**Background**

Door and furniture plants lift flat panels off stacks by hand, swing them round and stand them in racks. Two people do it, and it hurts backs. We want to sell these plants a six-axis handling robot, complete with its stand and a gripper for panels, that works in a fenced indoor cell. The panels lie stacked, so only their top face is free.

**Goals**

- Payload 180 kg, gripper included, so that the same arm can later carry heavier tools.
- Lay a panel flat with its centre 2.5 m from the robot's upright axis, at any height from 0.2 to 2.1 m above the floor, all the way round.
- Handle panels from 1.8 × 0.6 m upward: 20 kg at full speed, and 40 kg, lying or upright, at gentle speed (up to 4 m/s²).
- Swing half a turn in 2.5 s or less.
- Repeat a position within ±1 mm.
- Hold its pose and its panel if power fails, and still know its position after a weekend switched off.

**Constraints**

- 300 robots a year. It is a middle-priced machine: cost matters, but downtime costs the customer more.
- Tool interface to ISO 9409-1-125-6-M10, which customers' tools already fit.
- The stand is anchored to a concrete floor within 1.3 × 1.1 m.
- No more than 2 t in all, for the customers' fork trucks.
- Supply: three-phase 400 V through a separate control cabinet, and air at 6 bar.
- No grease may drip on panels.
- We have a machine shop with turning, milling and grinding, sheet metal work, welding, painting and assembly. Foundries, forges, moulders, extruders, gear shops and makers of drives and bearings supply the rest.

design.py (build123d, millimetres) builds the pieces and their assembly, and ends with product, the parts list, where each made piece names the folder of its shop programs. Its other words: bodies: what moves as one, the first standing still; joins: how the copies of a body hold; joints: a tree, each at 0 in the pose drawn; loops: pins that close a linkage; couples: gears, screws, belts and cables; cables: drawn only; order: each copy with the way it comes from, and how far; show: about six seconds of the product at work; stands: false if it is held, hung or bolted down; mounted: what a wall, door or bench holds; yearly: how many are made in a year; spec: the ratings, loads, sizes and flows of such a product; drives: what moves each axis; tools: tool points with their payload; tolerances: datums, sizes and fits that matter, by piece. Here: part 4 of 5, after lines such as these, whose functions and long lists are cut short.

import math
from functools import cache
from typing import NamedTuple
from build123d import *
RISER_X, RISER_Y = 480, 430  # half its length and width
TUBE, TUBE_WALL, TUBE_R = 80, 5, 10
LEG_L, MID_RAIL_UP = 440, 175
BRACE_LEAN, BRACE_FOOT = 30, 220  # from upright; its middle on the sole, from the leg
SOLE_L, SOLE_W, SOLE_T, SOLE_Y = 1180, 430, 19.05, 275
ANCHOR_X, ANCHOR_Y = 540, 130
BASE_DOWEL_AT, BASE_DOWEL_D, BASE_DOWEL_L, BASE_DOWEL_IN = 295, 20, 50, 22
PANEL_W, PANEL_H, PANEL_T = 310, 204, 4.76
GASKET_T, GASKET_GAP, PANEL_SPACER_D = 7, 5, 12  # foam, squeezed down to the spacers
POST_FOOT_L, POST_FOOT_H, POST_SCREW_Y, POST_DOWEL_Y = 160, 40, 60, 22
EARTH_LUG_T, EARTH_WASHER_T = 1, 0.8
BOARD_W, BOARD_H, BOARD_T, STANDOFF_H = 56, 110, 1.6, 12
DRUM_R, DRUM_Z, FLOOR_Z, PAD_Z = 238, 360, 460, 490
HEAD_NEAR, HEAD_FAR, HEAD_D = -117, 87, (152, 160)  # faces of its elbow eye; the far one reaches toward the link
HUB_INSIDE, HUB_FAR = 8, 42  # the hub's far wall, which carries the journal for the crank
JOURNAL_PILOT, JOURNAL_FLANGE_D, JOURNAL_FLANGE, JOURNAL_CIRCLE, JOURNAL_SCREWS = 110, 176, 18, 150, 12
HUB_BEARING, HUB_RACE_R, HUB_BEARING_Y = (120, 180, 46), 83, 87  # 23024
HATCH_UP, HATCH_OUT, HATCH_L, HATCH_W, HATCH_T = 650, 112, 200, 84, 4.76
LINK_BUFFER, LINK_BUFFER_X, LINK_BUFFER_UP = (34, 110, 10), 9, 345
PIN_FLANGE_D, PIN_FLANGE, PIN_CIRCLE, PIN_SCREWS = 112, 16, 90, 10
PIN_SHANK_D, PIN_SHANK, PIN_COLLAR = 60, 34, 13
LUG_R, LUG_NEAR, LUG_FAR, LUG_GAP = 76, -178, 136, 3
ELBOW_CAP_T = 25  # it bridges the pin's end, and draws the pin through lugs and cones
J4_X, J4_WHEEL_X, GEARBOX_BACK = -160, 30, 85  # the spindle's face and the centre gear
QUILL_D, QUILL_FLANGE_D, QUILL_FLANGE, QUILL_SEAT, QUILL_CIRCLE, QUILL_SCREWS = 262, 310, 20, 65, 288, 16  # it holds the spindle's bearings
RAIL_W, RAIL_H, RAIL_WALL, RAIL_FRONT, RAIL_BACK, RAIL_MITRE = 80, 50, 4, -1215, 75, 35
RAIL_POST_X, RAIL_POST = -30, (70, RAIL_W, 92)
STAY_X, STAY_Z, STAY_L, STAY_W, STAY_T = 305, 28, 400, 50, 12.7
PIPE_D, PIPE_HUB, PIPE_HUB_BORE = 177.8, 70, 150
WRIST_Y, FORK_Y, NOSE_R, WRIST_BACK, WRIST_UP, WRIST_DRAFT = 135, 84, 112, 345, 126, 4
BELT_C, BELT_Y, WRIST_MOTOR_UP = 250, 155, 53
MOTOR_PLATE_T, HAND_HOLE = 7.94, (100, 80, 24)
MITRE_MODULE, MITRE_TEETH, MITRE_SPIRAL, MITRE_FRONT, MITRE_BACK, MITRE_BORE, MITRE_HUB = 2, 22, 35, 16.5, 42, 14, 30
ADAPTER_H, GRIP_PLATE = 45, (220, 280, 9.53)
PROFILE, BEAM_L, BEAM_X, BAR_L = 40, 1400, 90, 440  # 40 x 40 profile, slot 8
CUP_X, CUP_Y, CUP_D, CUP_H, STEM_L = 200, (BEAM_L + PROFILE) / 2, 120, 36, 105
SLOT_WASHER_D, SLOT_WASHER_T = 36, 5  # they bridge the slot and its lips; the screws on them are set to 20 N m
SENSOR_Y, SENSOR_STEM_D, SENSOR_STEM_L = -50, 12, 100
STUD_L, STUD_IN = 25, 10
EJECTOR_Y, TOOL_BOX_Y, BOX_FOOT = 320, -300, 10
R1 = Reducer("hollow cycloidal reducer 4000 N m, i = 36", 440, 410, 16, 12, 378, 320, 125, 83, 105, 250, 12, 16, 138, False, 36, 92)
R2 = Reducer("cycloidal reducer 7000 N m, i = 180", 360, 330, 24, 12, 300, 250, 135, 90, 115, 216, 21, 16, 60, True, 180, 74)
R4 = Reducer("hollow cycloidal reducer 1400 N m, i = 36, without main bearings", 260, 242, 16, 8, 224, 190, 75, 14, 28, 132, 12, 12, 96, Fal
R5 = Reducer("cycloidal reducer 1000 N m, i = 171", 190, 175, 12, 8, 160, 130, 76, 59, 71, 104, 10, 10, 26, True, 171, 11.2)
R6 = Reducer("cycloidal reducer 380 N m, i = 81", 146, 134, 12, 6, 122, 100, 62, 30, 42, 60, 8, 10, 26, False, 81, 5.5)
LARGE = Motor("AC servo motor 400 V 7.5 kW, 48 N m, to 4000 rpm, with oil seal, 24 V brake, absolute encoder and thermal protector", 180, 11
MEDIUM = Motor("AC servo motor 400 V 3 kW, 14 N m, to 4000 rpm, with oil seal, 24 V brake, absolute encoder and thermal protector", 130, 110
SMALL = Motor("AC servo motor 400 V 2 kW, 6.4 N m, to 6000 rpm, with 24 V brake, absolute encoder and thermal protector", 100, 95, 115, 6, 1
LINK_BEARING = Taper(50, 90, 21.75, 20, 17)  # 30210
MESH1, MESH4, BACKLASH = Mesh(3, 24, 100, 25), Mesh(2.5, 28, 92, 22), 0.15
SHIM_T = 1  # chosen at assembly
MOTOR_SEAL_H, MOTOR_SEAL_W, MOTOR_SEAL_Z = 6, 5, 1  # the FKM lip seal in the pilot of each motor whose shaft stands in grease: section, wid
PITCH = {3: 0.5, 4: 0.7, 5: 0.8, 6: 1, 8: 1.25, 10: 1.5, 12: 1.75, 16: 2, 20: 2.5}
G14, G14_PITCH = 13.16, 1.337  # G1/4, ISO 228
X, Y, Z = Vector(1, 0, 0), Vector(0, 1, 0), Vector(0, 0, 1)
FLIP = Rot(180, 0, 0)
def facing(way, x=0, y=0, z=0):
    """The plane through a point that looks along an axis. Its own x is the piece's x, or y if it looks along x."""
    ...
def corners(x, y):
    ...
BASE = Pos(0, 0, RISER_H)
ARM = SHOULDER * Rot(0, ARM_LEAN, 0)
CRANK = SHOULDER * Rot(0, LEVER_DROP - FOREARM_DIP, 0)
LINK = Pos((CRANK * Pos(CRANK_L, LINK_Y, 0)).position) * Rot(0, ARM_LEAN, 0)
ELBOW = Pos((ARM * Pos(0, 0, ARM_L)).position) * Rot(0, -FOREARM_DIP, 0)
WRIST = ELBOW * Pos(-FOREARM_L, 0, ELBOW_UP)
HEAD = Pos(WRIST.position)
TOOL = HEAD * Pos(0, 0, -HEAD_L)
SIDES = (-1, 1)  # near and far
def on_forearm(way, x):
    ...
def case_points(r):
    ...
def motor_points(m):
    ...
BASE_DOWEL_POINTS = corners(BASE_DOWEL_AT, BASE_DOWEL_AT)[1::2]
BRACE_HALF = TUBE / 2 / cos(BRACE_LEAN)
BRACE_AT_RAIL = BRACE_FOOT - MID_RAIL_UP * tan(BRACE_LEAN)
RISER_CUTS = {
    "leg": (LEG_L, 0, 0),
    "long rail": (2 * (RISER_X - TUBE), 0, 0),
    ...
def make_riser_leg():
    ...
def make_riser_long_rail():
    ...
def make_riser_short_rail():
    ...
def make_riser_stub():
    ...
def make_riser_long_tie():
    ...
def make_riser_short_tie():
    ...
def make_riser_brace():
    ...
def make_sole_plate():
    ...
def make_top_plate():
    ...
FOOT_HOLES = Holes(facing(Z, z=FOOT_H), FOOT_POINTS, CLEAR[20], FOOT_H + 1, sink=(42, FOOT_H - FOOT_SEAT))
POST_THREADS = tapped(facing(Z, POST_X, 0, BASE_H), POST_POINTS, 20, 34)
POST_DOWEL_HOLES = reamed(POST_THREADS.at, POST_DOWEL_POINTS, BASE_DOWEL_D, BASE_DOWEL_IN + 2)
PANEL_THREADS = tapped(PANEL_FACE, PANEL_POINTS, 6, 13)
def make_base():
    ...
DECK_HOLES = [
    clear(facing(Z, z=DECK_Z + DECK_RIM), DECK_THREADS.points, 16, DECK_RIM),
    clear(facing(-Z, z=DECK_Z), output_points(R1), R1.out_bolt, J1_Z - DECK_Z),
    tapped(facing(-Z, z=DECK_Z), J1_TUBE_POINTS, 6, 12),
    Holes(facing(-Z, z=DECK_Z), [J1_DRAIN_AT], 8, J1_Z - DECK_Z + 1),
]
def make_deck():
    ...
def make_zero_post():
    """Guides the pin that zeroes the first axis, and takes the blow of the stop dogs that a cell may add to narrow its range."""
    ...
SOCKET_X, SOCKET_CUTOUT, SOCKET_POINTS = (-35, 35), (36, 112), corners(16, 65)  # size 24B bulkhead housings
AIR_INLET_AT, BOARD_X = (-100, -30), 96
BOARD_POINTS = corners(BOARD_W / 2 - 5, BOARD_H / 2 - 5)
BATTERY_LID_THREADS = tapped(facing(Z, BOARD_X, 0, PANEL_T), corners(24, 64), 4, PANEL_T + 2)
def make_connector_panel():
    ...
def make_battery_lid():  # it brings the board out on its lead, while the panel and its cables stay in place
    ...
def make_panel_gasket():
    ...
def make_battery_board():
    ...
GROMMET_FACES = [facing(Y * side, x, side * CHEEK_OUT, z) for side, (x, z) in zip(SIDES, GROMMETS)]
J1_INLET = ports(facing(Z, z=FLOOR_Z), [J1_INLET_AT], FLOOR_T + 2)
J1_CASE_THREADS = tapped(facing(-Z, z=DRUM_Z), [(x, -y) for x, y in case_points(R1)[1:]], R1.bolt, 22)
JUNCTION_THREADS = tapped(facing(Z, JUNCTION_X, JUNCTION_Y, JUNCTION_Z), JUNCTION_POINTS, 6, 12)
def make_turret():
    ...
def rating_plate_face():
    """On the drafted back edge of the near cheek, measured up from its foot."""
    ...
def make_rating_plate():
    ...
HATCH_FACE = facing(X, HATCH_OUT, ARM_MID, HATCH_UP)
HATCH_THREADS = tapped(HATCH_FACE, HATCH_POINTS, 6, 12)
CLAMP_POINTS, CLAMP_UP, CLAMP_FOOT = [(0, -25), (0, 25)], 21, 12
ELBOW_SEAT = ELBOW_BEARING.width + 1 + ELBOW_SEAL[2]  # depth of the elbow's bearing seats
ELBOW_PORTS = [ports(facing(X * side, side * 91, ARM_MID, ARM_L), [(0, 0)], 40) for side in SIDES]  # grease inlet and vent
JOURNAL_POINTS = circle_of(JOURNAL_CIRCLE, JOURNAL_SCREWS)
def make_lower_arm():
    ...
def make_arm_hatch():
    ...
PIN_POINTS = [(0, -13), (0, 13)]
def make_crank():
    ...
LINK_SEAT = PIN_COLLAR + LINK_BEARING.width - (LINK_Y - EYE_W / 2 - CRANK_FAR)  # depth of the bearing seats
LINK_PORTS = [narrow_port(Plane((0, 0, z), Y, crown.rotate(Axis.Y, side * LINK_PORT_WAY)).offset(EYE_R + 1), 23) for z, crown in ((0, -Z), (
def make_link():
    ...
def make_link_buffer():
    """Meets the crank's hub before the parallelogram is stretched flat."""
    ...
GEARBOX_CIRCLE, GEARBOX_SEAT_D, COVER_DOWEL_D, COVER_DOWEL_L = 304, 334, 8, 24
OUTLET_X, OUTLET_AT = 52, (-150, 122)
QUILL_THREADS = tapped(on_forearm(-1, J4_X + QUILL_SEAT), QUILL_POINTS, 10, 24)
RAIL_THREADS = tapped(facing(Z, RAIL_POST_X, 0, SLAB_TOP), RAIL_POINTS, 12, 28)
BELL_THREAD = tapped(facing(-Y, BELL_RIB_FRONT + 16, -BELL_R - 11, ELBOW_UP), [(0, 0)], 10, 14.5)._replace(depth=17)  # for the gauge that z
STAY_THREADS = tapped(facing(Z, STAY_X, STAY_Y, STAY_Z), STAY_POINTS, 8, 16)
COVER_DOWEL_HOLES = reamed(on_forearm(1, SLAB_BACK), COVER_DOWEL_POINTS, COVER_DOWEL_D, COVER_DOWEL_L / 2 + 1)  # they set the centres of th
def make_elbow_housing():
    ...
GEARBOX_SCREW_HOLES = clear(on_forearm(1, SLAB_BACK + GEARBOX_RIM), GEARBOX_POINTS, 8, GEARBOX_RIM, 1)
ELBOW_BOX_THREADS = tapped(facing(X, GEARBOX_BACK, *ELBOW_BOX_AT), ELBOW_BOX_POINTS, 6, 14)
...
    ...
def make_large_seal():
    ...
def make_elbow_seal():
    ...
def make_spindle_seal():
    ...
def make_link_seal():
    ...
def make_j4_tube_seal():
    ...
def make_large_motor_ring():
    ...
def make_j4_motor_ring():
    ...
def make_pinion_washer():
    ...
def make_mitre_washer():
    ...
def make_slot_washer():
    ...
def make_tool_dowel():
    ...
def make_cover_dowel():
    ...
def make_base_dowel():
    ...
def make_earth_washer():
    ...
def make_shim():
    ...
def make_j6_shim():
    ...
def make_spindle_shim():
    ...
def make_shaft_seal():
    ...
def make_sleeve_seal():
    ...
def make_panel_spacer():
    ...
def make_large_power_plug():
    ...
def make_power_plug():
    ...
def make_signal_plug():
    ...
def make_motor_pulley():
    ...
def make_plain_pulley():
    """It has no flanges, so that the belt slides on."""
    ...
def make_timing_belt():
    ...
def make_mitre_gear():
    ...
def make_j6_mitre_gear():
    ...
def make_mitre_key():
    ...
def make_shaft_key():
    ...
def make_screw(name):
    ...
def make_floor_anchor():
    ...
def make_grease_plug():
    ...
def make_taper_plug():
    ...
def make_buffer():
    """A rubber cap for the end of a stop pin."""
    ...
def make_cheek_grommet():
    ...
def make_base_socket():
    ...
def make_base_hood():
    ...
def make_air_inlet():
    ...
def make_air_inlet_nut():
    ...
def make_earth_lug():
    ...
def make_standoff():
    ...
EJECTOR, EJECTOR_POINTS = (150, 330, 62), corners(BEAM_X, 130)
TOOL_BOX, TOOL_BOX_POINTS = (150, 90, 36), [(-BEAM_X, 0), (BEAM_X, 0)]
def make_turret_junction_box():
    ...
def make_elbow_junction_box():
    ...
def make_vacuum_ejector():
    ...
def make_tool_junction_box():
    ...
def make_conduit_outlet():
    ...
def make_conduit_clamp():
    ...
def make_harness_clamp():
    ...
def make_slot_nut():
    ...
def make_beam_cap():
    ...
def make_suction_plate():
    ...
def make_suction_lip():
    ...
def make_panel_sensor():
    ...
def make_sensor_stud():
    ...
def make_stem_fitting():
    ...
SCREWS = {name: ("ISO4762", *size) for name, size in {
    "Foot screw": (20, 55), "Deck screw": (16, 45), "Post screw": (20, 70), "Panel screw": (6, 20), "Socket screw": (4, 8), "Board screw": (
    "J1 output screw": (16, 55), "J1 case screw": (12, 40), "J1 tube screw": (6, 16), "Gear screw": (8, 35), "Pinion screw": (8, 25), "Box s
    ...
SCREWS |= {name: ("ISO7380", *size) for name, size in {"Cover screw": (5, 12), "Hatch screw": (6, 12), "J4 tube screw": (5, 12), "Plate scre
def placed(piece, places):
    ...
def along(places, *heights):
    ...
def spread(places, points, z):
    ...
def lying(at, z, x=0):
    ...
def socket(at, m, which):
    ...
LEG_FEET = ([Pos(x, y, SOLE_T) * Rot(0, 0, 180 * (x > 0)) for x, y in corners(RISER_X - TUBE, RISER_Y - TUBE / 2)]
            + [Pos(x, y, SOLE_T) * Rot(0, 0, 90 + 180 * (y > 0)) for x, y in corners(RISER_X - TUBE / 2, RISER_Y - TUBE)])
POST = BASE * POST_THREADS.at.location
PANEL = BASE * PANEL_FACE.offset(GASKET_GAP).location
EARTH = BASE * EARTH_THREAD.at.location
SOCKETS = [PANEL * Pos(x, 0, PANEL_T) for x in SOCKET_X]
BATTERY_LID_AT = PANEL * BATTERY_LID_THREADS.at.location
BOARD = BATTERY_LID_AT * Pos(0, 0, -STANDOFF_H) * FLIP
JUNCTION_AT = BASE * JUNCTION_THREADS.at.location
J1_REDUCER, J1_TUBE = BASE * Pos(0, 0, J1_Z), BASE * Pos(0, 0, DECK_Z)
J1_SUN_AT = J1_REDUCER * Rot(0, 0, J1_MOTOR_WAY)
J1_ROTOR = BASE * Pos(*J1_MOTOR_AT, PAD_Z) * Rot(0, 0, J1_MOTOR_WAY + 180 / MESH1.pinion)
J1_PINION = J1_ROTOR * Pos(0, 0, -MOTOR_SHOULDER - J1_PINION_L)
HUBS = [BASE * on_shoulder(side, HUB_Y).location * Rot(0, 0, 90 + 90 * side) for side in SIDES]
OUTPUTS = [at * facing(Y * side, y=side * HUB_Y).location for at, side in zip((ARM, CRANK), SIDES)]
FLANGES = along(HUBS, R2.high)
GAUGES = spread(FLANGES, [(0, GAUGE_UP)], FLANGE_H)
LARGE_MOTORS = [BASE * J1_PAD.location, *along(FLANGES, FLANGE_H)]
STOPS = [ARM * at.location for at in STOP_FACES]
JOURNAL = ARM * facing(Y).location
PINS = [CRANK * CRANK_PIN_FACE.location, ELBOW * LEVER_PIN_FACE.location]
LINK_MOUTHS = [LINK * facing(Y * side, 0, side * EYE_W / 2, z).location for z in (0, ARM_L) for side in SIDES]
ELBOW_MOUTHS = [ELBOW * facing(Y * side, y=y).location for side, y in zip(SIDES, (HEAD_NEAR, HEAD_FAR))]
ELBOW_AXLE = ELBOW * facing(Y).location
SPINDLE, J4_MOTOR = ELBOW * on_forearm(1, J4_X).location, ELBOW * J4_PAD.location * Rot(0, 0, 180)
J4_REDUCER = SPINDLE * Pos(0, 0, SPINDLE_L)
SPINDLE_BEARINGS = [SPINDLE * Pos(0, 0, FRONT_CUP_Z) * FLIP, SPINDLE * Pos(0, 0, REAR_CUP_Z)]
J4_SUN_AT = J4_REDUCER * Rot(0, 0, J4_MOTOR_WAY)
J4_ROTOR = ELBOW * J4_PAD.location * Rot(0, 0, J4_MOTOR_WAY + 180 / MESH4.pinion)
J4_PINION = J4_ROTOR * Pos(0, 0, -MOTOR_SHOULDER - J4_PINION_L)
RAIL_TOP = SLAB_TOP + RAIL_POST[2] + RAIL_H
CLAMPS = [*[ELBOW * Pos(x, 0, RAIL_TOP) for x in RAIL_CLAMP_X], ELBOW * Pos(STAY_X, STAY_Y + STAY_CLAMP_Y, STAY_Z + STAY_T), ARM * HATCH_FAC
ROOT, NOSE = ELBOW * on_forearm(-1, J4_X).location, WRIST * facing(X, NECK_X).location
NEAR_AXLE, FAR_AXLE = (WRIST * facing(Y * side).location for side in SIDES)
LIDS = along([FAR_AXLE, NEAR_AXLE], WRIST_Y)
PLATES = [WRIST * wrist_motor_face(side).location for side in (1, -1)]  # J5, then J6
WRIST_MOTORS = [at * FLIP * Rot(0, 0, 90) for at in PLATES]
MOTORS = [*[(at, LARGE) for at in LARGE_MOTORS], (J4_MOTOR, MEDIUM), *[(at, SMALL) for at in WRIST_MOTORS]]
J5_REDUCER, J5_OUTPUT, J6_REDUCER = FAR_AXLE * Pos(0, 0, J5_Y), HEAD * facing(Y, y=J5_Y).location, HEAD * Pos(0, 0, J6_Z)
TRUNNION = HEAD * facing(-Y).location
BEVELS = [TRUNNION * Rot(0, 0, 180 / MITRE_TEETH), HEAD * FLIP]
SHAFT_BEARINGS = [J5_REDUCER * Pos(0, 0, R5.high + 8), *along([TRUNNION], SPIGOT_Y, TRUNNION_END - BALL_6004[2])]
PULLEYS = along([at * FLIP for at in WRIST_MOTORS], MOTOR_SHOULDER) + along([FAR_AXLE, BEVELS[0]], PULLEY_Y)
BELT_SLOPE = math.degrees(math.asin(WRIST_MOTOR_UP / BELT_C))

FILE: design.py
PORTS = [(BASE, J1_INLET), (J1_TUBE, J1_DRAIN), (ELBOW, J4_PORTS), (J5_REDUCER * Pos(0, 0, R5.high), J5_PORTS), *[(HEAD, holes) for holes in HEAD_PORTS], *[(at, LID_PORT) for at in LIDS],
         *[(ARM, holes) for holes in ELBOW_PORTS], *[(LINK, holes) for holes, _ in LINK_PORTS]]
TAPER_PLUGS = [seat for at, holes in PORTS for seat in holes.seats(at)]
BEAMS = TOOL * Pos(0, 0, BEAM_TOP)
SENSOR_POINTS = [(side * BEAM_X, SENSOR_Y) for side in SIDES]
TOP_NUTS = GRIP_POINTS + [(x, EJECTOR_Y + y) for x, y in EJECTOR_POINTS] + [(x, TOOL_BOX_Y + y) for x, y in TOOL_BOX_POINTS]
BARS = [BEAMS * Pos(0, end * CUP_Y, -PROFILE / 2) * Rot(0, 90, 0) for end in SIDES]
BAR_WASHERS = [BEAMS * facing(Y * end, side * BEAM_X, end * (BEAM_L / 2 + PROFILE), -PROFILE / 2).location for side in SIDES for end in SIDES]
STEMS = [BEAMS * Pos(x, y, -PROFILE - SLOT_WASHER_T) * Rot(0, 0, 90 if y < 0 else -90) for x, y in corners(CUP_X, CUP_Y)]
SENSOR_STEMS = spread([BEAMS], SENSOR_POINTS, -PROFILE - SLOT_WASHER_T)

if __name__ == "__main__":
    assembly = Compound(children=[
        *placed(make_sole_plate(), [Pos(0, side * SOLE_Y, 0) for side in SIDES]),  # Sole plate
        *placed(make_floor_anchor(), [Pos(x, side * SOLE_Y + y, 0) for side in SIDES for x, y in corners(ANCHOR_X, ANCHOR_Y)]),  # Floor anchor
        *placed(make_riser_leg(), [Pos(x, y, SOLE_T) for x, y in corners(RISER_X - TUBE / 2, RISER_Y - TUBE / 2)]),  # Riser leg
        *placed(make_riser_long_rail(), [lying(at, LEG_L - TUBE / 2) for at in LEG_FEET[0:4:2]]),  # Riser long rail
        *placed(make_riser_short_rail(), [lying(at, LEG_L - TUBE / 2) for at in LEG_FEET[4:8:2]]),  # Riser short rail
        *placed(make_riser_brace(), [at * Pos(BRACE_FOOT, 0, 0) * Rot(0, -BRACE_LEAN, 0) for at in LEG_FEET]),  # Riser brace
        *placed(make_riser_stub(), [lying(at, MID_RAIL_UP) for at in LEG_FEET]),  # Riser stub
        *placed(make_riser_long_tie(), [lying(at, MID_RAIL_UP, BRACE_AT_RAIL + BRACE_HALF) for at in LEG_FEET[0:4:2]]),  # Riser long tie
        *placed(make_riser_short_tie(), [lying(at, MID_RAIL_UP, BRACE_AT_RAIL + BRACE_HALF) for at in LEG_FEET[4:8:2]]),  # Riser short tie
        Pos(0, 0, SOLE_T + LEG_L) * make_top_plate(),  # Top plate-1
        *placed(make_base_dowel(), spread([BASE], BASE_DOWEL_POINTS, -BASE_DOWEL_IN) + POST_DOWEL_HOLES.seats(BASE, -BASE_DOWEL_IN)),  # Base dowel
        BASE * make_base(),  # Base-1
        *placed(make_screw("Foot screw"), FOOT_HOLES.seats(BASE)),  # Foot screw
        BASE * make_deck(),  # Deck-1
        *placed(make_screw("Deck screw"), DECK_HOLES[0].seats(BASE)),  # Deck screw
        POST * make_zero_post(),  # Zero post-1
        *placed(make_screw("Post screw"), POST_THREADS.seats(BASE, POST_FOOT_H)),  # Post screw
        EARTH * make_earth_lug(),  # Earth lug-1
        EARTH * Pos(0, 0, EARTH_LUG_T) * make_earth_washer(),  # Earth washer-1
        EARTH * Pos(0, 0, EARTH_LUG_T + EARTH_WASHER_T) * make_screw("Earth screw"),  # Earth screw-1
        PANEL * Pos(0, 0, -GASKET_T) * make_panel_gasket(),  # Panel gasket-1
        *placed(make_panel_spacer(), PANEL_THREADS.seats(BASE)),  # Panel spacer
        PANEL * make_connector_panel(),  # Connector panel-1
        *placed(make_screw("Panel screw"), PANEL_THREADS.seats(BASE, GASKET_GAP + PANEL_T)),  # Panel screw
        *placed(make_base_socket(), SOCKETS),  # Base socket
        *placed(make_base_hood(), SOCKETS),  # Base hood
        *placed(make_screw("Socket screw"), spread(SOCKETS, SOCKET_POINTS, 4)),  # Socket screw
        PANEL * Pos(*AIR_INLET_AT, PANEL_T) * make_air_inlet(),  # Air inlet-1
        PANEL * Pos(*AIR_INLET_AT, -3) * make_air_inlet_nut(),  # Air inlet nut-1
        BATTERY_LID_AT * make_battery_lid(),  # Battery lid-1
        *placed(make_screw("Lid screw"), BATTERY_LID_THREADS.seats(PANEL, PANEL_T)),  # Lid screw
        BOARD * make_battery_board(),  # Battery board-1
        *placed(make_standoff(), spread([BOARD], BOARD_POINTS, -STANDOFF_H)),  # Standoff
        *placed(make_screw("Board screw"), spread([BOARD], BOARD_POINTS, BOARD_T) + spread([BOARD * FLIP], BOARD_POINTS, STANDOFF_H + PANEL_T)),  # Board screw
        J1_REDUCER * make_j1_reducer_case(),  # J1 reducer case-1
        J1_REDUCER * make_j1_reducer_carrier(),  # J1 reducer carrier-1
        J1_SUN_AT * make_j1_reducer_input(),  # J1 reducer input-1
        *placed(make_j1_reducer_disc(), along([J1_REDUCER], *disc_heights(R1))),  # J1 reducer disc
        *placed(make_j1_reducer_bearing(), along([J1_REDUCER], *reducer_layout(R1)[2:])),  # J1 reducer bearing
        *placed(make_j1_reducer_seal(), along([J1_REDUCER], 7)),  # J1 reducer seal
        *placed(make_screw("J1 output screw"), DECK_HOLES[1].seats(BASE)),  # J1 output screw
        *placed(make_screw("J1 case screw"), J1_CASE_THREADS.seats(BASE, R1.high - R1.low)),  # J1 case screw
        J1_TUBE * make_j1_cable_tube(),  # J1 cable tube-1
        *placed(make_screw("J1 tube screw"), J1_TUBE_HOLES[0].seats(J1_TUBE)),  # J1 tube screw
        *placed(make_j1_cable_holder(), along([J1_TUBE], -6, J1_TUBE_L - HOLDER_T - 2)),  # J1 cable holder
        J1_SUN_AT * Pos(0, 0, J1_SUN) * make_j1_centre_gear(),  # J1 centre gear-1
        J1_PINION * make_j1_pinion(),  # J1 pinion-1
        *placed(make_screw("Gear screw"), sun_threads(R1, J1_SUN).seats(J1_SUN_AT, MESH1.width) + sun_threads(R4, J4_SUN).seats(J4_SUN_AT, MESH4.width)),  # Gear screw
        *placed(make_pinion_washer(), along([J1_PINION, J4_PINION], -4)),  # Pinion washer
        *placed(make_screw("Pinion screw"), along([J1_PINION * FLIP, J4_PINION * FLIP], 4)),  # Pinion screw
        BASE * make_turret(),  # Turret-1
        BASE * rating_plate_face().location * make_rating_plate(),  # Rating plate-1
        *placed(make_taper_plug(), TAPER_PLUGS),  # Taper plug
        *placed(make_large_seal(), [BASE * Pos(0, 0, FLOOR_Z + 5) * FLIP, NEAR_AXLE * Pos(0, 0, FORK_Y + 4)]),  # Large seal
        JUNCTION_AT * make_turret_junction_box(),  # Turret junction box-1
        *placed(make_screw("Box screw"), JUNCTION_THREADS.seats(BASE, 6) + ELBOW_BOX_THREADS.seats(ELBOW, 6)),  # Box screw
        *placed(make_cheek_grommet(), [BASE * at.location for at in GROMMET_FACES]),  # Cheek grommet
        *placed(make_large_motor_frame(), LARGE_MOTORS),  # Large motor frame
        *placed(make_large_motor_stator(), LARGE_MOTORS),  # Large motor stator
        *placed(make_large_motor_brake(), LARGE_MOTORS),  # Large motor brake
        *placed(make_large_motor_encoder(), LARGE_MOTORS),  # Large motor encoder
        *placed(make_large_motor_rotor(), [J1_ROTOR, *LARGE_MOTORS[1:]]),  # Large motor rotor
        *placed(make_large_motor_bearing(), along(LARGE_MOTORS, 2, LARGE.stator - 18)),  # Large motor bearing
        *placed(make_large_motor_seal(), [at * FLIP for at in along(LARGE_MOTORS, MOTOR_SEAL_Z)]),  # Large motor seal
        *placed(make_large_motor_ring(), along(LARGE_MOTORS, 0.95)),  # Large motor ring
        *placed(make_screw("Large motor screw"), spread(LARGE_MOTORS, motor_points(LARGE), LARGE.flange)),  # Large motor screw
        *placed(make_large_motor_cover(), LARGE_MOTORS),  # Large motor cover
        *placed(make_screw("Cover screw"), [seat for at, m in MOTORS[:4] for holes in cover_holes(m)[2:] for seat in holes.seats(at)]),  # Cover screw
        *placed(make_large_power_plug(), [socket(at, m, 0) for at, m in MOTORS[:3]]),  # Large power plug
        *placed(make_power_plug(), [socket(at, m, 0) for at, m in MOTORS[3:]]),  # Power plug
        *placed(make_signal_plug(), [socket(at, m, 1) for at, m in MOTORS]),  # Signal plug
        *placed(make_shoulder_reducer_case(), HUBS),  # Shoulder reducer case
        *placed(make_shoulder_reducer_carrier(), OUTPUTS),  # Shoulder reducer carrier
        *placed(make_shoulder_reducer_input(), HUBS),  # Shoulder reducer input
        *placed(make_shoulder_reducer_disc(), along(OUTPUTS, *disc_heights(R2))),  # Shoulder reducer disc
        *placed(make_shoulder_reducer_bearing(), along(HUBS, *reducer_layout(R2)[2:])),  # Shoulder reducer bearing
        *placed(make_shoulder_reducer_seal(), along(HUBS, 7)),  # Shoulder reducer seal
        *placed(make_screw("Shoulder output screw"), [seat for at in OUTPUTS for seat in carrier_holes(R2).seats(at)]),  # Shoulder output screw
        *placed(make_motor_flange(), FLANGES),  # Motor flange
        *placed(make_screw("Shoulder case screw"), [seat for at in FLANGES for seat in FLANGE_HOLES[0].seats(at)]),  # Shoulder case screw
        *placed(make_screw("Input screw"), [at * Pos(0, 0, INPUT_FROM) * FLIP for at in HUBS]),  # Input screw
        *placed(make_grease_plug(), [seat for at in FLANGES for seat in GREASE_PORTS.seats(at)]),  # Grease plug
        *placed(make_gauge_block(), GAUGES),  # Gauge block
        *placed(make_screw("Gauge screw"), [seat for at in GAUGES for seat in GAUGE_HOLES[0].seats(at)]),  # Gauge screw
        ARM * make_lower_arm(),  # Lower arm-1
        ARM * HATCH_FACE.location * make_arm_hatch(),  # Arm hatch-1
        *placed(make_screw("Hatch screw"), HATCH_THREADS.seats(ARM, HATCH_T)),  # Hatch screw
        *placed(make_stop_pin(), STOPS),  # Stop pin
        *placed(make_buffer(), STOPS),  # Buffer
        CRANK * make_crank(),  # Crank-1
        JOURNAL * make_hub_journal(),  # Hub journal-1
        *placed(make_screw("Journal screw"), spread([JOURNAL], JOURNAL_POINTS, HUB_FAR + JOURNAL_FLANGE)),  # Journal screw
        JOURNAL * Pos(0, 0, HUB_BEARING_Y) * make_hub_bearing_inner(),  # Hub bearing inner-1
        JOURNAL * Pos(0, 0, HUB_BEARING_Y) * make_hub_bearing_outer(),  # Hub bearing outer-1
        LINK * make_link(),  # Link-1
        LINK * facing(-X, LINK_BUFFER_X, 0, LINK_BUFFER_UP).location * make_link_buffer(),  # Link buffer-1
        *placed(make_link_pin(), PINS),  # Link pin
        *placed(make_link_cap(), along(PINS, PIN_END)),  # Link cap
        *placed(make_link_sleeve(), along(PINS, PIN_COLLAR + LINK_BEARING.cone)),  # Link sleeve
        *placed(make_screw("Pin flange screw"), [seat for at in PINS for seat in LINK_PIN_HOLES[0].seats(at)]),  # Pin flange screw
        *placed(make_screw("Pin screw"), spread(PINS, PIN_POINTS, PIN_END + 12)),  # Pin screw
        *placed(make_link_bearing_cup(), along(LINK_MOUTHS, -LINK_SEAT)),  # Link bearing cup
        *placed(make_link_bearing_cone(), along(LINK_MOUTHS, -LINK_SEAT)),  # Link bearing cone
        *placed(make_link_seal(), [at * FLIP for at in LINK_MOUTHS]),  # Link seal
        *placed(make_elbow_bearing_cup(), along(ELBOW_MOUTHS, -ELBOW_SEAT)),  # Elbow bearing cup
        *placed(make_elbow_bearing_cone(), along(ELBOW_MOUTHS, -ELBOW_SEAT)),  # Elbow bearing cone
        *placed(make_elbow_seal(), [at * FLIP for at in ELBOW_MOUTHS]),  # Elbow seal
        *placed(make_elbow_spacer(), along(ELBOW_MOUTHS, LUG_GAP - SPACER_L)),  # Elbow spacer
        ELBOW_AXLE * Pos(0, 0, HEAD_NEAR + ELBOW_SEAT) * make_elbow_sleeve(),  # Elbow sleeve-1
        ELBOW * make_elbow_housing(),  # Elbow housing-1
        *placed(make_screw("Blanking screw"), BELL_THREAD.seats(ELBOW)),  # Blanking screw
        ELBOW_AXLE * make_elbow_pin(),  # Elbow pin-1
        ELBOW_AXLE * Pos(0, 0, LUG_FAR) * make_elbow_cap(),  # Elbow cap-1
        *placed(make_screw("Elbow screw"), spread([ELBOW_AXLE], ELBOW_CAP_POINTS, LUG_FAR + ELBOW_CAP_T)),  # Elbow screw
        J4_REDUCER * make_j4_reducer_case(),  # J4 reducer case-1
        J4_REDUCER * make_j4_reducer_carrier(),  # J4 reducer carrier-1
        J4_SUN_AT * make_j4_reducer_input(),  # J4 reducer input-1
        *placed(make_j4_reducer_disc(), along([J4_REDUCER], *disc_heights(R4))),  # J4 reducer disc
        *placed(make_screw("J4 case screw"), J4_CASE_THREADS.seats(SPINDLE, R4.high - R4.low)),  # J4 case screw
        SPINDLE * make_j4_quill(),  # J4 quill-1
        *placed(make_screw("Quill screw"), QUILL_THREADS.seats(ELBOW, QUILL_FLANGE)),  # Quill screw
        SPINDLE * make_j4_spindle(),  # J4 spindle-1
        *placed(make_screw("Spindle screw"), SPINDLE_HOLES[0].seats(SPINDLE)),  # Spindle screw
        *placed(make_spindle_bearing_cup(), SPINDLE_BEARINGS),  # Spindle bearing cup
        *placed(make_spindle_bearing_cone(), SPINDLE_BEARINGS),  # Spindle bearing cone
        J4_REDUCER * Pos(0, 0, -SHIM_T) * make_spindle_shim(),  # Spindle shim-1
        SPINDLE * Pos(0, 0, SPINDLE_SEAL_Z) * make_spindle_seal(),  # Spindle seal-1
        J4_SUN_AT * Pos(0, 0, J4_SUN) * make_j4_centre_gear(),  # J4 centre gear-1
        J4_PINION * make_j4_pinion(),  # J4 pinion-1
        *placed(make_cover_dowel(), COVER_DOWEL_HOLES.seats(ELBOW, -COVER_DOWEL_L / 2)),  # Cover dowel
        ELBOW * make_j4_gear_cover(),  # J4 gear cover-1
        *placed(make_screw("Gear cover screw"), GEARBOX_SCREW_HOLES.seats(ELBOW)),  # Gear cover screw
        J4_MOTOR * make_j4_motor_frame(),  # J4 motor frame-1
        J4_MOTOR * make_j4_motor_stator(),  # J4 motor stator-1
        J4_MOTOR * make_j4_motor_brake(),  # J4 motor brake-1
        J4_MOTOR * make_j4_motor_encoder(),  # J4 motor encoder-1
        J4_ROTOR * make_j4_motor_rotor(),  # J4 motor rotor-1
        *placed(make_j4_motor_bearing(), along([J4_MOTOR], 2, MEDIUM.stator - 18)),  # J4 motor bearing
        J4_MOTOR * Pos(0, 0, MOTOR_SEAL_Z) * FLIP * make_j4_motor_seal(),  # J4 motor seal-1
        J4_MOTOR * Pos(0, 0, 0.95) * make_j4_motor_ring(),  # J4 motor ring-1

        *placed(make_screw("J4 motor screw"), spread([J4_MOTOR], motor_points(MEDIUM), MEDIUM.flange)),  # J4 motor screw
        J4_MOTOR * make_j4_motor_cover(),  # J4 motor cover-1
        SPINDLE * make_j4_cable_tube(),  # J4 cable tube-1
        *placed(make_screw("J4 tube screw"), spread([SPINDLE], J4_TUBE_POINTS, 6)),  # J4 tube screw
        ELBOW * on_forearm(-1, GEARBOX_BACK - 1).location * make_j4_tube_seal(),  # J4 tube seal-1
        ELBOW * ELBOW_BOX_THREADS.at.location * make_elbow_junction_box(),  # Elbow junction box-1
        ELBOW * facing(X, OUTLET_X, *OUTLET_AT).location * make_conduit_outlet(),  # Conduit outlet-1
        ELBOW * RAIL_THREADS.at.location * make_rail_post(),  # Rail post-1
        ELBOW * Pos(RAIL_FRONT, 0, RAIL_TOP - RAIL_H / 2) * Rot(0, 90, 0) * make_conduit_rail(),  # Conduit rail-1
        *placed(make_screw("Rail screw"), RAIL_THREADS.seats(ELBOW, RAIL_POST[2] + RAIL_WALL)),  # Rail screw
        ELBOW * STAY_THREADS.at.location * make_harness_stay(),  # Harness stay-1
        *placed(make_screw("Stay screw"), STAY_THREADS.seats(ELBOW, STAY_T)),  # Stay screw
        *placed(make_conduit_clamp(), CLAMPS[:4]),  # Conduit clamp
        CLAMPS[4] * make_harness_clamp(),  # Harness clamp-1
        *placed(make_screw("Clamp screw"), spread(CLAMPS, CLAMP_POINTS, CLAMP_FOOT)),  # Clamp screw
        ROOT * make_forearm_root(),  # Forearm root-1
        ROOT * Pos(0, 0, PIPE_HUB) * make_forearm_pipe(),  # Forearm pipe-1
        NOSE * make_forearm_nose(),  # Forearm nose-1
        NOSE * Pos(0, 0, NOSE_HOLDER_Z) * make_wrist_cable_holder(),  # Wrist cable holder-1
        *placed(make_screw("Forearm screw"), spread([ROOT], ROOT_POINTS, PIPE_FLANGE)),  # Forearm screw
        *placed(make_screw("Neck screw"), spread([NOSE], NECK_POINTS, PIPE_FLANGE)),  # Neck screw
        WRIST * make_wrist_body(),  # Wrist body-1
        *placed(make_wrist_cover(), LIDS),  # Wrist cover
        *placed(make_screw("Wrist cover screw"), [seat for at in LIDS for seat in LID_HOLES.seats(at)]),  # Wrist cover screw
        *placed(make_wrist_motor_frame(), WRIST_MOTORS),  # Wrist motor frame
        *placed(make_wrist_motor_stator(), WRIST_MOTORS),  # Wrist motor stator
        *placed(make_wrist_motor_brake(), WRIST_MOTORS),  # Wrist motor brake
        *placed(make_wrist_motor_encoder(), WRIST_MOTORS),  # Wrist motor encoder
        *placed(make_wrist_motor_rotor(), WRIST_MOTORS),  # Wrist motor rotor
        *placed(make_wrist_motor_bearing(), along(WRIST_MOTORS, 2, SMALL.stator - 18)),  # Wrist motor bearing
        *placed(make_screw("Wrist motor screw"), spread(WRIST_MOTORS, motor_points(SMALL), SMALL.flange)),  # Wrist motor screw
        *placed(make_motor_plate(), PLATES),  # Motor plate
        *placed(make_screw("Plate screw"), spread(PLATES, PLATE_POINTS, MOTOR_PLATE_T)),  # Plate screw
        *placed(make_motor_pulley(), PULLEYS[:2]),  # Motor pulley
        *placed(make_plain_pulley(), PULLEYS[2:]),  # Plain pulley
        *placed(make_screw("Pulley screw"), along(PULLEYS, 20)),  # Pulley screw
        *placed(make_timing_belt(), [at * Pos(0, 0, BELT_Y) * Rot(0, 0, -BELT_SLOPE) for at in (FAR_AXLE, NEAR_AXLE)]),  # Timing belt
        J5_REDUCER * make_j5_reducer_case(),  # J5 reducer case-1
        J5_OUTPUT * make_j5_reducer_carrier(),  # J5 reducer carrier-1
        J5_REDUCER * make_j5_reducer_input(),  # J5 reducer input-1
        J5_OUTPUT * Pos(0, 0, PILOT_Z) * make_j5_reducer_pilot(),  # J5 reducer pilot-1
        *placed(make_j5_reducer_disc(), along([J5_OUTPUT], *disc_heights(R5))),  # J5 reducer disc
        *placed(make_j5_reducer_bearing(), along([J5_REDUCER], *reducer_layout(R5)[2:])),  # J5 reducer bearing
        *placed(make_j5_reducer_seal(), along([J5_REDUCER], 7)),  # J5 reducer seal
        *placed(make_screw("J5 output screw"), carrier_holes(R5).seats(J5_OUTPUT)),  # J5 output screw
        J5_REDUCER * Pos(0, 0, R5.high) * make_j5_input_cap(),  # J5 input cap-1
        *placed(make_screw("J5 case screw"), spread([J5_REDUCER], case_points(R5), R5.high + 12)),  # J5 case screw
        *placed(make_shaft_bearing_inner(), SHAFT_BEARINGS),  # Shaft bearing inner
        *placed(make_shaft_bearing_outer(), SHAFT_BEARINGS),  # Shaft bearing outer
        J5_REDUCER * Pos(0, 0, R5.high + J5_CAP_H) * FLIP * make_shaft_seal(),  # Shaft seal-1
        TRUNNION * Pos(0, 0, TRUNNION_END - 14) * FLIP * make_sleeve_seal(),  # Sleeve seal-1
        HEAD * make_wrist_head(),  # Wrist head-1
        TRUNNION * make_trunnion(),  # Trunnion-1
        *placed(make_screw("Trunnion screw"), TRUNNION_HOLES[0].seats(TRUNNION)),  # Trunnion screw
        TRUNNION * Pos(0, 0, TRUNNION_Y) * make_trunnion_bearing_inner(),  # Trunnion bearing inner-1
        TRUNNION * Pos(0, 0, TRUNNION_Y) * make_trunnion_bearing_outer(),  # Trunnion bearing outer-1
        BEVELS[0] * make_bevel_shaft(),  # Bevel shaft-1
        *placed(make_shaft_key(), [BEVELS[0], FAR_AXLE]),  # Shaft key
        BEVELS[0] * make_bearing_sleeve(),  # Bearing sleeve-1
        BEVELS[0] * make_pulley_spacer(),  # Pulley spacer-1
        BEVELS[0] * make_mitre_gear(),  # Mitre gear-1
        BEVELS[1] * make_j6_mitre_gear(),  # J6 mitre gear-1
        BEVELS[0] * Pos(0, 0, MITRE_BACK) * make_shim(),  # Shim-1
        BEVELS[1] * Pos(0, 0, J6_SHIM_Z) * make_j6_shim(),  # J6 shim-1
        *placed(make_mitre_key(), BEVELS),  # Mitre key
        *placed(make_mitre_washer(), along(BEVELS, MITRE_FRONT - MITRE_WASHER_T)),  # Mitre washer
        *placed(make_screw("Mitre screw"), [at * FLIP for at in along(BEVELS, MITRE_FRONT - MITRE_WASHER_T)]),  # Mitre screw
        BEVELS[1] * make_gear_spacer(),  # Gear spacer-1
        HEAD * RETAINER_THREADS.at.location * make_bearing_retainer(),  # Bearing retainer-1
        *placed(make_screw("Retainer screw"), RETAINER_THREADS.seats(HEAD, RETAINER_T)),  # Retainer screw
        HEAD * Pos(0, 0, J6_BEARING_Z) * FLIP * make_j6_bearing_inner(),  # J6 bearing inner-1
        HEAD * Pos(0, 0, J6_BEARING_Z) * FLIP * make_j6_bearing_outer(),  # J6 bearing outer-1
        J6_REDUCER * make_j6_reducer_case(),  # J6 reducer case-1
        J6_REDUCER * make_j6_reducer_carrier(),  # J6 reducer carrier-1
        J6_REDUCER * make_j6_reducer_input(),  # J6 reducer input-1
        J6_REDUCER * Pos(0, 0, PILOT_Z) * make_j6_reducer_pilot(),  # J6 reducer pilot-1
        *placed(make_j6_reducer_disc(), along([J6_REDUCER], *disc_heights(R6))),  # J6 reducer disc
        *placed(make_j6_reducer_bearing(), along([J6_REDUCER], *reducer_layout(R6)[2:])),  # J6 reducer bearing
        *placed(make_j6_reducer_seal(), along([J6_REDUCER], 7)),  # J6 reducer seal
        *placed(make_screw("J6 case screw"), J6_CASE_THREADS.seats(HEAD, R6.high - R6.low)),  # J6 case screw
        TOOL * make_tool_flange(),  # Tool flange-1
        *placed(make_screw("J6 output screw"), TOOL_HOLES[0].seats(TOOL)),  # J6 output screw
        TOOL * Pos(*DOWEL_POINT[0], -12) * make_tool_dowel(),  # Tool dowel-1
        TOOL * make_gripper_adapter(),  # Gripper adapter-1
        BEAMS * make_gripper_plate(),  # Gripper plate-1
        *placed(make_screw("Tool screw"), spread([BEAMS * FLIP], TOOL_POINTS, 0)),  # Tool screw
        *placed(make_gripper_beam(), [BEAMS * facing(Y, side * BEAM_X, 0, -PROFILE / 2).location for side in SIDES]),  # Gripper beam
        *placed(make_beam_cap(), [at * facing(Z * end, z=end * BAR_L / 2).location for at in BARS for end in SIDES]),  # Beam cap
        *placed(make_gripper_bar(), BARS),  # Gripper bar
        *placed(make_slot_nut(), spread([BEAMS], TOP_NUTS, 0) + [at * FLIP for at in spread([BEAMS], SENSOR_POINTS, -PROFILE)]),  # Slot nut
        *placed(make_screw("Beam screw"), spread([BEAMS], TOP_NUTS[:4], GRIP_PLATE[2]) + spread([BEAMS], TOP_NUTS[4:], BOX_FOOT)),  # Beam screw
        *placed(make_slot_washer(), BAR_WASHERS + along(STEMS + SENSOR_STEMS, 0) + along(STEMS, SLOT_WASHER_T + PROFILE)),  # Slot washer
        *placed(make_screw("Bar screw"), along(BAR_WASHERS, SLOT_WASHER_T)),  # Bar screw
        *placed(make_cup_stem(), STEMS),  # Cup stem
        *placed(make_screw("Stem screw"), along(STEMS, PROFILE + 2 * SLOT_WASHER_T)),  # Stem screw
        *placed(make_stem_fitting(), [at * STEM_SEAT.at.location for at in STEMS]),  # Stem fitting
        *placed(make_suction_plate(), along(STEMS, -STEM_L)),  # Suction plate
        *placed(make_suction_lip(), along(STEMS, -STEM_L)),  # Suction lip
        *placed(make_sensor_stud(), along(SENSOR_STEMS, -STUD_IN)),  # Sensor stud
        *placed(make_sensor_stem(), SENSOR_STEMS),  # Sensor stem
        *placed(make_panel_sensor(), along(SENSOR_STEMS, -SENSOR_STEM_L)),  # Panel sensor
        BEAMS * Pos(0, EJECTOR_Y, 0) * make_vacuum_ejector(),  # Vacuum ejector-1
        BEAMS * Pos(0, TOOL_BOX_Y, 0) * make_tool_junction_box(),  # Tool junction box-1
    ])


# ---------------------------------------------------------------- product: pieces
WHITE, BLACK, STEEL, GROUND, ALU = "#f0ebdd paint", "black paint", "blackened steel", "ground steel", "aluminium"
IRON, DUCTILE, CAST_ALU, BAR_ALU = "cast iron", "ductile iron", "aluminium A356", "aluminium 6061-T6"
AUSTEMPERED = "ductile iron, austempered"  # yields at about 500 MPa
S235, S355, C45, GEAR_STEEL, BEARING_STEEL = "mild steel S235", "structural steel S355", "steel C45", "case-hardening steel 16MnCr5", "bearing steel 100Cr6"
ALLOY_STEEL = "alloy steel 42CrMo4"


def made(material, finish, *names):
    return {name: {"folder": name.lower().replace(" ", "_"), "material": material, "finish": finish} for name in names}


def bought(name, material, finish, grams, *threads):
    return {"bought": name, "material": material, "finish": finish, "grams": round(grams, 1), "threads": list(threads)}


def thread(male, d, pitch, start, end, at=Plane.XY):
    return {"male": male, "d": d, "pitch": pitch, "from": tuple(at.offset(start).origin), "to": tuple(at.offset(end).origin)}


def reducer_pieces(name, r, input_share, input_threads=()):
    part = lambda share, *threads, material="steel", finish=STEEL: bought(r.name, material, finish, 1000 * r.kg * share, *threads)
    bearings = {} if r.bare else {f"{name} reducer bearing": part(0.023, finish=GROUND), f"{name} reducer seal": part(0.002, material="rubber", finish="black rubber")}
    return {f"{name} reducer case": part((0.358 if r.bare else 0.31) - input_share), f"{name} reducer carrier": part(0.382, *([] if r.through else carrier_holes(r).threads())),
            f"{name} reducer input": part(input_share, *input_threads, finish=GROUND), f"{name} reducer disc": part(0.13, finish=GROUND), **bearings}


def motor_pieces(name, m):
    part = lambda share, material, finish, *threads: bought(m.name, material, finish, 1000 * m.kg * share, *threads)
    power, signal = (thread(True, d, 1.5 if d > 23 else 1, 0, -12, facing(-Y, 0, 4 - m.square / 2, z)) for d, z in zip((m.plug, 17), socket_heights(m)))
    seals = {} if m is SMALL else {f"{name} motor seal": part(0.0004, "rubber", "black rubber")}
    return {f"{name} motor frame": part(0.17, ALU, BLACK, *[t for holes in frame_threads(m) for t in holes.threads()]), f"{name} motor stator": part(0.4, "steel and copper", "copper"),
            f"{name} motor rotor": part(0.24, "steel", GROUND, *shaft_thread(m).threads()), f"{name} motor bearing": part(0.015, BEARING_STEEL, GROUND),
            f"{name} motor brake": part(0.14, "steel", STEEL, power), f"{name} motor encoder": part(0.02, ALU, "red paint", signal), **seals}


def seal(size, grams, compound="nbr"):
    return bought(f"rotary shaft seal {size}, type A, {compound}", "rubber", "black rubber", grams)


PAINTED_SCREWS = ("Deck screw", "Shoulder case screw", "Forearm screw", "Neck screw", "Wrist cover screw", "Quill screw", "Pin screw", "Post screw")
PIECES = {
    **made(S235, WHITE, "Sole plate", "Top plate", *[f"Riser {name}" for name in RISER_CUTS], "Conduit rail", "Rail post", "Zero post", "Gauge block"),
    **made(IRON, WHITE, "Base", "Deck", "Motor flange"),
    **made(DUCTILE, WHITE, "Turret", "Elbow housing", "J4 quill"),
    **made(AUSTEMPERED, WHITE, "Lower arm", "Crank", "Link"),
    **made(CAST_ALU, WHITE, "J4 gear cover", "Wrist body", "Wrist cover", "Wrist head"),
    **made(S355, WHITE, "Forearm root", "Forearm pipe", "Forearm nose"),
    **made(S235, BLACK, "Connector panel", "Battery lid", "Arm hatch", "Harness stay"),
    **made(S235, "zinc steel", "Motor plate", "Bearing retainer"),
    **made(S355, STEEL, "J1 cable tube", "J4 cable tube"),
    **made(GEAR_STEEL, GROUND, "J1 centre gear", "J1 pinion", "J4 centre gear", "J4 pinion"),
    **made(C45, WHITE, "Elbow cap", "Link cap"),
    **made(ALLOY_STEEL, WHITE, "Elbow pin"),
    **made(ALLOY_STEEL, STEEL, "Link pin", "Hub journal"),
    **made(C45, STEEL, "Stop pin", "Elbow spacer", "Elbow sleeve", "Link sleeve", "J4 spindle", "Trunnion", "Bevel shaft", "Pulley spacer", "Gear spacer", "Tool flange"),
    **made(C45, GROUND, "Bearing sleeve"),
    **made(BAR_ALU, ALU, "J5 input cap", "Gripper plate"),
    **made(BAR_ALU, "dark grey anodised aluminium", "Cup stem", "Sensor stem"),
    **made(BAR_ALU, "black anodised aluminium", "Gripper adapter"),
    **made("aluminium 6063-T6", ALU, "Gripper beam", "Gripper bar"),
    **made("aluminium 5052-H32", "dark grey anodised aluminium", "Rating plate"),
    **made("PA6-GF30 V0", "black plastic", "Large motor cover", "J4 motor cover"),
    **made("rubber NBR", "black rubber", "J1 cable holder", "Wrist cable holder", "Link buffer"),
    **made("foam", "black rubber", "Panel gasket"),
    **made("FR4", "green", "Battery board"),
    **{name: {"bought": f"{standard} M{m}x{length}", "finish": WHITE if name in PAINTED_SCREWS else STEEL} for name, (standard, m, length) in SCREWS.items()},
    **reducer_pieces("J1", R1, 0.06, sun_threads(R1, J1_SUN).threads()), **reducer_pieces("Shoulder", R2, 0.024), **reducer_pieces("J4", R4, 0.12, sun_threads(R4, J4_SUN).threads()),
    **reducer_pieces("J5", R5, 0.028, J5_END_THREAD.threads()), **reducer_pieces("J6", R6, 0.085, J6_END_THREAD.threads()),
    "J5 reducer pilot": bought(R5.name, BEARING_STEEL, GROUND, 19), "J6 reducer pilot": bought(R6.name, BEARING_STEEL, GROUND, 19),
    **motor_pieces("Large", LARGE), **motor_pieces("J4", MEDIUM), **motor_pieces("Wrist", SMALL),
    "Link bearing cup": bought("tapered roller bearing ISO 355 3DB050 (30210)", BEARING_STEEL, GROUND, 178),
    "Link bearing cone": bought("tapered roller bearing ISO 355 3DB050 (30210)", BEARING_STEEL, GROUND, 362),
    "Elbow bearing cup": bought("tapered roller bearing ISO 355 3EE065 (33213)", BEARING_STEEL, GROUND, 600),
    "Elbow bearing cone": bought("tapered roller bearing ISO 355 3EE065 (33213)", BEARING_STEEL, GROUND, 1400),
    "Spindle bearing cup": bought("tapered roller bearing ISO 355 T4DB160", BEARING_STEEL, GROUND, 650),
    "Spindle bearing cone": bought("tapered roller bearing ISO 355 T4DB160", BEARING_STEEL, GROUND, 2600),
    "Hub bearing inner": bought("spherical roller bearing 120 x 180 x 46 (23024), sealed and greased", BEARING_STEEL, GROUND, 2700),
    "Hub bearing outer": bought("spherical roller bearing 120 x 180 x 46 (23024), sealed and greased", BEARING_STEEL, GROUND, 1500),
    "Trunnion bearing inner": bought("thin section bearing 100 x 125 x 13, radial, 18.3 kN", BEARING_STEEL, GROUND, 130),
    "Trunnion bearing outer": bought("thin section bearing 100 x 125 x 13, radial, 18.3 kN", BEARING_STEEL, GROUND, 190),
    "Shaft bearing inner": {"bought": "BEARING 6004"}, "Shaft bearing outer": {"bought": "BEARING 6004"},
    "J6 bearing inner": bought("deep groove ball bearing 25 x 62 x 17 (6305), open", BEARING_STEEL, GROUND, 70),
    "J6 bearing outer": bought("deep groove ball bearing 25 x 62 x 17 (6305), open", BEARING_STEEL, GROUND, 160),
    "Large seal": seal("100 x 120 x 12", 91), "Elbow seal": seal("85 x 120 x 12", 130), "Link seal": seal("70 x 90 x 10", 55), "J4 tube seal": seal("60 x 80 x 8", 39),
    "Shaft seal": seal("20 x 35 x 7", 10, "fkm"), "Sleeve seal": seal("25 x 35 x 7", 7, "fkm"), "Spindle seal": seal("230 x 260 x 15", 330),
    "Shim": bought("shim ring 14 x 20 x 1, steel, DIN 988", "steel", GROUND, 1.2),
    "J6 shim": bought("shim ring 22 x 30 x 1, steel, DIN 988", "steel", GROUND, 2.5),
    "Spindle shim": bought("shim ring 160 x 190 x 1, steel, DIN 988", "steel", GROUND, 64),
    "Large motor ring": {"bought": "ORING 119x2.5"}, "J4 motor ring": {"bought": "ORING 115x2.5"},
    "Tool dowel": {"bought": "ISO2338 10x24"},
    "Cover dowel": {"bought": f"ISO2338 {COVER_DOWEL_D}x{COVER_DOWEL_L}"}, "Base dowel": {"bought": f"ISO2338 {BASE_DOWEL_D}x{BASE_DOWEL_L}"},
    "Pinion washer": bought("shaft end washer M8, 45 x 4, steel", "steel", STEEL, 48),
    "Mitre washer": bought("shaft end washer M5, 20 x 3, steel", "steel", STEEL, 6.8),
    "Slot washer": bought("heavy washer 8.4 x 36 x 5, hardened steel", "hardened steel", "zinc steel", 38),
    "Shaft key": bought("feather key 6 x 6 x 14, round ends", C45, GROUND, 3.6),
    "Mitre key": bought("feather key 5 x 5 x 14, round ends", C45, GROUND, 2.5),
    "Motor pulley": bought("timing pulley 5MGT with flanges, 30 teeth, 15 mm belt, bore 19, keyway", ALU, ALU, 80),
    "Plain pulley": bought("timing pulley 5MGT without flanges, 30 teeth, 15 mm belt, bore 19, keyway", ALU, ALU, 72),
    "Timing belt": bought("high-torque timing belt 5MGT, 15 wide, endless, 650 long, 130 teeth", "rubber", "black rubber", 36),
    **{name: bought(f"spiral mitre gear module 2, 22 teeth, 35 degrees {hand} hand, bore 14, keyway, hardened and ground", "hardened steel", GROUND, 140)
       for name, hand in (("Mitre gear", "left"), ("J6 mitre gear", "right"))},
    "Floor anchor": bought("bonded anchor M20 with washer and nut", "steel", "zinc steel", 230),
    "Grease plug": bought("screw plug DIN908 M12x1.5, steel, hexagon socket 6", "steel", STEEL, 14, thread(True, 12, 1.5, 0, -12)),
    "Taper plug": bought("taper screw plug DIN906 M10x1, steel, hexagon socket 5", "steel", "zinc steel", 3.9, thread(True, 10, 1, 0, -8)),
    "Buffer": bought("rubber end cap 56 x 38 for a 40 bar", "rubber", "black rubber", 62),
    "Cheek grommet": bought("cable sleeve grommet for a 44 hole, bore 36", "rubber", "black rubber", 55),
    "Large power plug": bought("keyed circular plug M40, 8 poles, 630 V 70 A", "zinc", "black plastic", 290, thread(False, LARGE.plug, 1.5, -10, 0)),
    "Power plug": bought("keyed circular plug M23, 8 poles, 630 V 30 A", "zinc", "black plastic", 110, thread(False, 23, 1, -10, 0)),
    "Signal plug": bought("keyed circular plug M17, 12 poles, 60 V 3 A", "zinc", "black plastic", 55, thread(False, 17, 1, -10, 0)),
    "Base socket": bought("heavy-duty connector size 24B, latched, with cable clamps, 690 V 70 A", ALU, "light grey paint", 420),
    "Base hood": bought("heavy-duty connector size 24B, latched, with cable clamps, 690 V 70 A", ALU, "light grey paint", 560),
    "Air inlet": bought("push-in bulkhead union for 10 mm tube, M20x1", "brass", "nickel", 70, thread(True, 20, 1, 0, -22)),
    "Air inlet nut": bought("lock nut M20x1, brass", "brass", "nickel", 5, thread(False, 20, 1, 0, 3)),
    "Earth lug": bought("tubular cable lug M8 for 10 mm2", "copper, tinned", "tin", 2.4),
    "Earth washer": bought("toothed lock washer 8.4 x 15, spring steel", "spring steel", "zinc steel", 0.7),
    "Panel spacer": bought("spacer 12 x 5 for M6, aluminium", ALU, ALU, 1.1),
    "Standoff": bought("board spacer M3 x 12, hexagon, tapped through", "brass", "brass", 2, thread(False, 3, 0.5, 0, STANDOFF_H)),
    "Turret junction box": bought("terminal box 130 x 170 x 300, IP65, with plug sockets, glands and an air union, 690 V 70 A", "PC", "black plastic", 3800),
    "Elbow junction box": bought("terminal box 110 x 60 x 70, IP65, with plug sockets and glands, 690 V 30 A", "PC", "black plastic", 480),
    "Tool junction box": bought("sensor and air distributor box 24 V 4 A, IP67, with M12 sockets for 3 inputs and 2 outputs", "PBT", "dark grey plastic", 600),
    "Vacuum ejector": bought("multi-stage vacuum ejector, 6 bar, with 24 V supply and blow-off valves, non-return valve and vacuum switch", ALU, "dark grey plastic", 3200),
    "Conduit outlet": bought("conduit end fitting for 32 mm, with air and signal ports, M16 stud", "PA6", "black plastic", 140, thread(True, 16, 2, 0, -18)),
    "Conduit clamp": bought("conduit holder for 32 mm", "PA6", "black plastic", 28),
    "Harness clamp": bought("conduit holder for 32 mm, on a tall foot", "PA6", "black plastic", 50),
    "Slot nut": bought("T-slot nut for profile, slot 8, M8, steel", "mild steel", "zinc steel", 16, thread(False, 8, 1.25, -1, -11)),
    "Beam cap": bought("end cap for profile 40 x 40, slot 8", "PA6", "black plastic", 7),
    "Suction plate": bought("flat suction cup 120, G1/4 male", "TPU", "#e0b422 plastic", 240, thread(True, G14, G14_PITCH, 0, 9.5)),
    "Suction lip": bought("flat suction cup 120, G1/4 male", "rubber NBR", "black rubber", 30),
    "Panel sensor": bought("optical proximity sensor 24 V, M8 stud", "PBT", "black plastic", 25, thread(True, 8, PITCH[8], 0, 10)),
    "Sensor stud": bought("threaded stud DIN976 M8 x 25, steel", "steel", "zinc steel", 8, thread(True, 8, PITCH[8], 0, STUD_L)),
    "Stem fitting": bought("push-in fitting M6 for 6 mm tube, with sealing ring", "brass", "nickel", 12, thread(True, 6, 1, 0, -4.5)),
}


# ---------------------------------------------------------------- product: bodies and joins
def copies(name, last, first=1):
    return [f"{name}-{k}" for k in range(first, last + 1)]


def share(name, count, k):
    """The k-th set of so many copies."""
    return copies(name, count * k, count * (k - 1) + 1)


def each(k, *names):
    return [f"{name}-{k}" for name in names]


def stator_side(name, k=1):
    return each(k, *[f"{name} motor {part}" for part in ("frame", "stator", "brake", "encoder")]) + share(f"{name} motor bearing", 2, k) + each(k, f"{name} motor seal") * (name != "Wrist")


def case_side(name, k=1):
    return each(k, f"{name} reducer case", f"{name} reducer seal") + share(f"{name} reducer bearing", 2, k)


def carrier_side(name, k=1):
    return each(k, f"{name} reducer carrier") + share(f"{name} reducer disc", 2, k) + each(k, f"{name} reducer pilot") * (name in ("J5", "J6"))


def plugs(axis):
    return [f"Large power plug-{axis}" if axis < 4 else f"Power plug-{axis - 3}", f"Signal plug-{axis}"]


def pin_side(k):
    return each(k, "Link pin", "Link sleeve", "Link cap") + share("Link bearing cone", 2, k) + share("Pin flange screw", PIN_SCREWS, k) + share("Pin screw", 2, k)


def mitre_fixings(k):
    return each(k, "Mitre key", "Mitre washer", "Mitre screw")


BODIES = {
    "base": ["Base-1"],
    "turret": [*each(1, "Turret", "Large seal", "Turret junction box", "Rating plate", "Taper plug"),
               *case_side("J1"), *copies("J1 case screw", 15), *copies("Box screw", 4), *copies("Cheek grommet", 2),
               *[name for k in (1, 2, 3) for name in stator_side("Large", k) + each(k, "Large motor ring", "Large motor cover", "Large power plug", "Signal plug")],
               *copies("Large motor screw", 12), *copies("Cover screw", 12), *case_side("Shoulder"), *case_side("Shoulder", 2), *copies("Motor flange", 2),
               *copies("Shoulder case screw", 48), *copies("Grease plug", 4), *copies("Gauge block", 2), *copies("Gauge screw", 4)],
    "J1 sun": [*each(1, "J1 reducer input", "J1 centre gear"), *share("Gear screw", 6, 1)],
    "J1 rotor": each(1, "Large motor rotor", "J1 pinion", "Pinion washer", "Pinion screw"),
    "lower arm": [*each(1, "Lower arm", "Arm hatch", "Hub journal", "Hub bearing inner"), *carrier_side("Shoulder"), *share("Shoulder output screw", R2.out_count, 1), *copies("Hatch screw", 2), *copies("Buffer", 3),
                  *copies("Stop pin", 3), *copies("Elbow bearing cup", 2), *copies("Elbow seal", 2), "Harness clamp-1", *share("Clamp screw", 2, 5),
                  *copies("Journal screw", JOURNAL_SCREWS), *copies("Taper plug", 13, 12)],
    "J2 rotor": ["Large motor rotor-2", *each(1, "Shoulder reducer input", "Input screw")],
    "crank": ["Crank-1", "Hub bearing outer-1", *carrier_side("Shoulder", 2), *share("Shoulder output screw", R2.out_count, 2), *pin_side(1)],
    "J3 rotor": ["Large motor rotor-3", *each(2, "Shoulder reducer input", "Input screw")],
    "link": ["Link-1", "Link buffer-1", *copies("Link bearing cup", 4), *copies("Link seal", 4), *copies("Taper plug", 17, 14)],
    "elbow": [*each(1, "Elbow housing", "Elbow pin", "Elbow cap", "J4 gear cover", "J4 motor ring", "J4 motor cover", "J4 tube seal", "Elbow junction box", "Conduit outlet",
                    "Rail post", "Conduit rail", "Harness stay", "Blanking screw"), *pin_side(2), *copies("Elbow bearing cone", 2), *copies("Elbow spacer", 2), *copies("Elbow screw", 4),
              *each(1, "Elbow sleeve", "J4 quill", "Spindle seal", "J4 reducer case"), *copies("Spindle bearing cup", 2), *copies("Quill screw", QUILL_SCREWS),
              *copies("J4 case screw", R4.count), *copies("Gear cover screw", 7), *stator_side("J4"), *copies("J4 motor screw", 4), *share("Cover screw", 4, 4),
              *plugs(4), *copies("Box screw", 6, 5), *copies("Rail screw", 2), *copies("Stay screw", 2), *copies("Conduit clamp", 4), *copies("Clamp screw", 8),
              *copies("Cover dowel", 2), *share("Taper plug", 2, 2)],
    "J4 sun": [*each(1, "J4 reducer input", "J4 centre gear"), *share("Gear screw", 6, 2)],
    "J4 rotor": [*each(1, "J4 motor rotor", "J4 pinion"), *each(2, "Pinion washer", "Pinion screw")],
    "forearm": [*each(1, "Forearm pipe", "Forearm root", "Forearm nose", "J4 cable tube", "Wrist body", "Wrist cable holder", "J5 input cap", "Shaft seal", "Shaft bearing outer", "Trunnion bearing outer"), "Large seal-2",
                *each(1, "J4 spindle", "Spindle shim"), *copies("Spindle bearing cone", 2), *copies("Spindle screw", R4.out_count),
                *carrier_side("J4"), *copies("J4 tube screw", 4), *copies("Forearm screw", 12), *copies("Neck screw", 12), *copies("Wrist cover screw", 10), *copies("Wrist motor screw", 8), *copies("Plate screw", 8),
                *[name for k in (1, 2) for name in stator_side("Wrist", k) + each(k, "Wrist cover", "Motor plate", "Timing belt") + plugs(k + 4)],
                *case_side("J5"), *copies("J5 case screw", 12), *share("Taper plug", 2, 3), *copies("Taper plug", 11, 10)],
    "J5 input": [*each(1, "J5 reducer input", "Shaft bearing inner"), "Shaft key-2", "Plain pulley-1", "Pulley screw-3"],
    "J5 rotor": each(1, "Wrist motor rotor", "Motor pulley", "Pulley screw"),
    "head": [*each(1, "Wrist head", "Trunnion", "Trunnion bearing inner", "J6 bearing outer"), *carrier_side("J5"), *copies("J5 output screw", R5.out_count), *copies("Trunnion screw", 6),
             *copies("Shaft bearing outer", 3, 2), "Sleeve seal-1", *case_side("J6"), *copies("J6 case screw", 12), *copies("Taper plug", 9, 7), "Bearing retainer-1", *copies("Retainer screw", 4)],
    "J6 input": [*each(1, "J6 reducer input", "J6 bearing inner", "Gear spacer", "J6 shim", "J6 mitre gear"), *mitre_fixings(2)],
    "J6 shaft": [*each(1, "Bevel shaft", "Shaft key", "Bearing sleeve", "Pulley spacer", "Shim", "Mitre gear"), *mitre_fixings(1), *copies("Shaft bearing inner", 3, 2), "Plain pulley-2", "Pulley screw-4"],
    "J6 rotor": each(2, "Wrist motor rotor", "Motor pulley", "Pulley screw"),
    "tool": [*each(1, "Tool flange", "Tool dowel", "Gripper adapter", "Gripper plate", "Vacuum ejector", "Tool junction box"), *carrier_side("J6"), *copies("J6 output screw", R6.out_count),
             *copies("Tool screw", 6), *copies("Gripper beam", 2), *copies("Beam cap", 4), *copies("Gripper bar", 2), *copies("Slot nut", 12), *copies("Beam screw", 10), *copies("Bar screw", 4),
             *copies("Slot washer", 14), *copies("Cup stem", 4), *copies("Stem screw", 4), *copies("Stem fitting", 4), *copies("Suction plate", 4), *copies("Suction lip", 4),
             *copies("Sensor stud", 2), *copies("Sensor stem", 2), *copies("Panel sensor", 2)],
}

# Each side of the riser: its rail and tie, and the legs and braces at its two ends
RISER_SIDES = [("long", 1, (1, 2), (1, 2)), ("long", 2, (3, 4), (3, 4)), ("short", 1, (1, 4), (5, 8)), ("short", 2, (3, 2), (7, 6))]
SOLE_UNDER = {1: "Sole plate-2", 2: "Sole plate-2", 3: "Sole plate-1", 4: "Sole plate-1"}
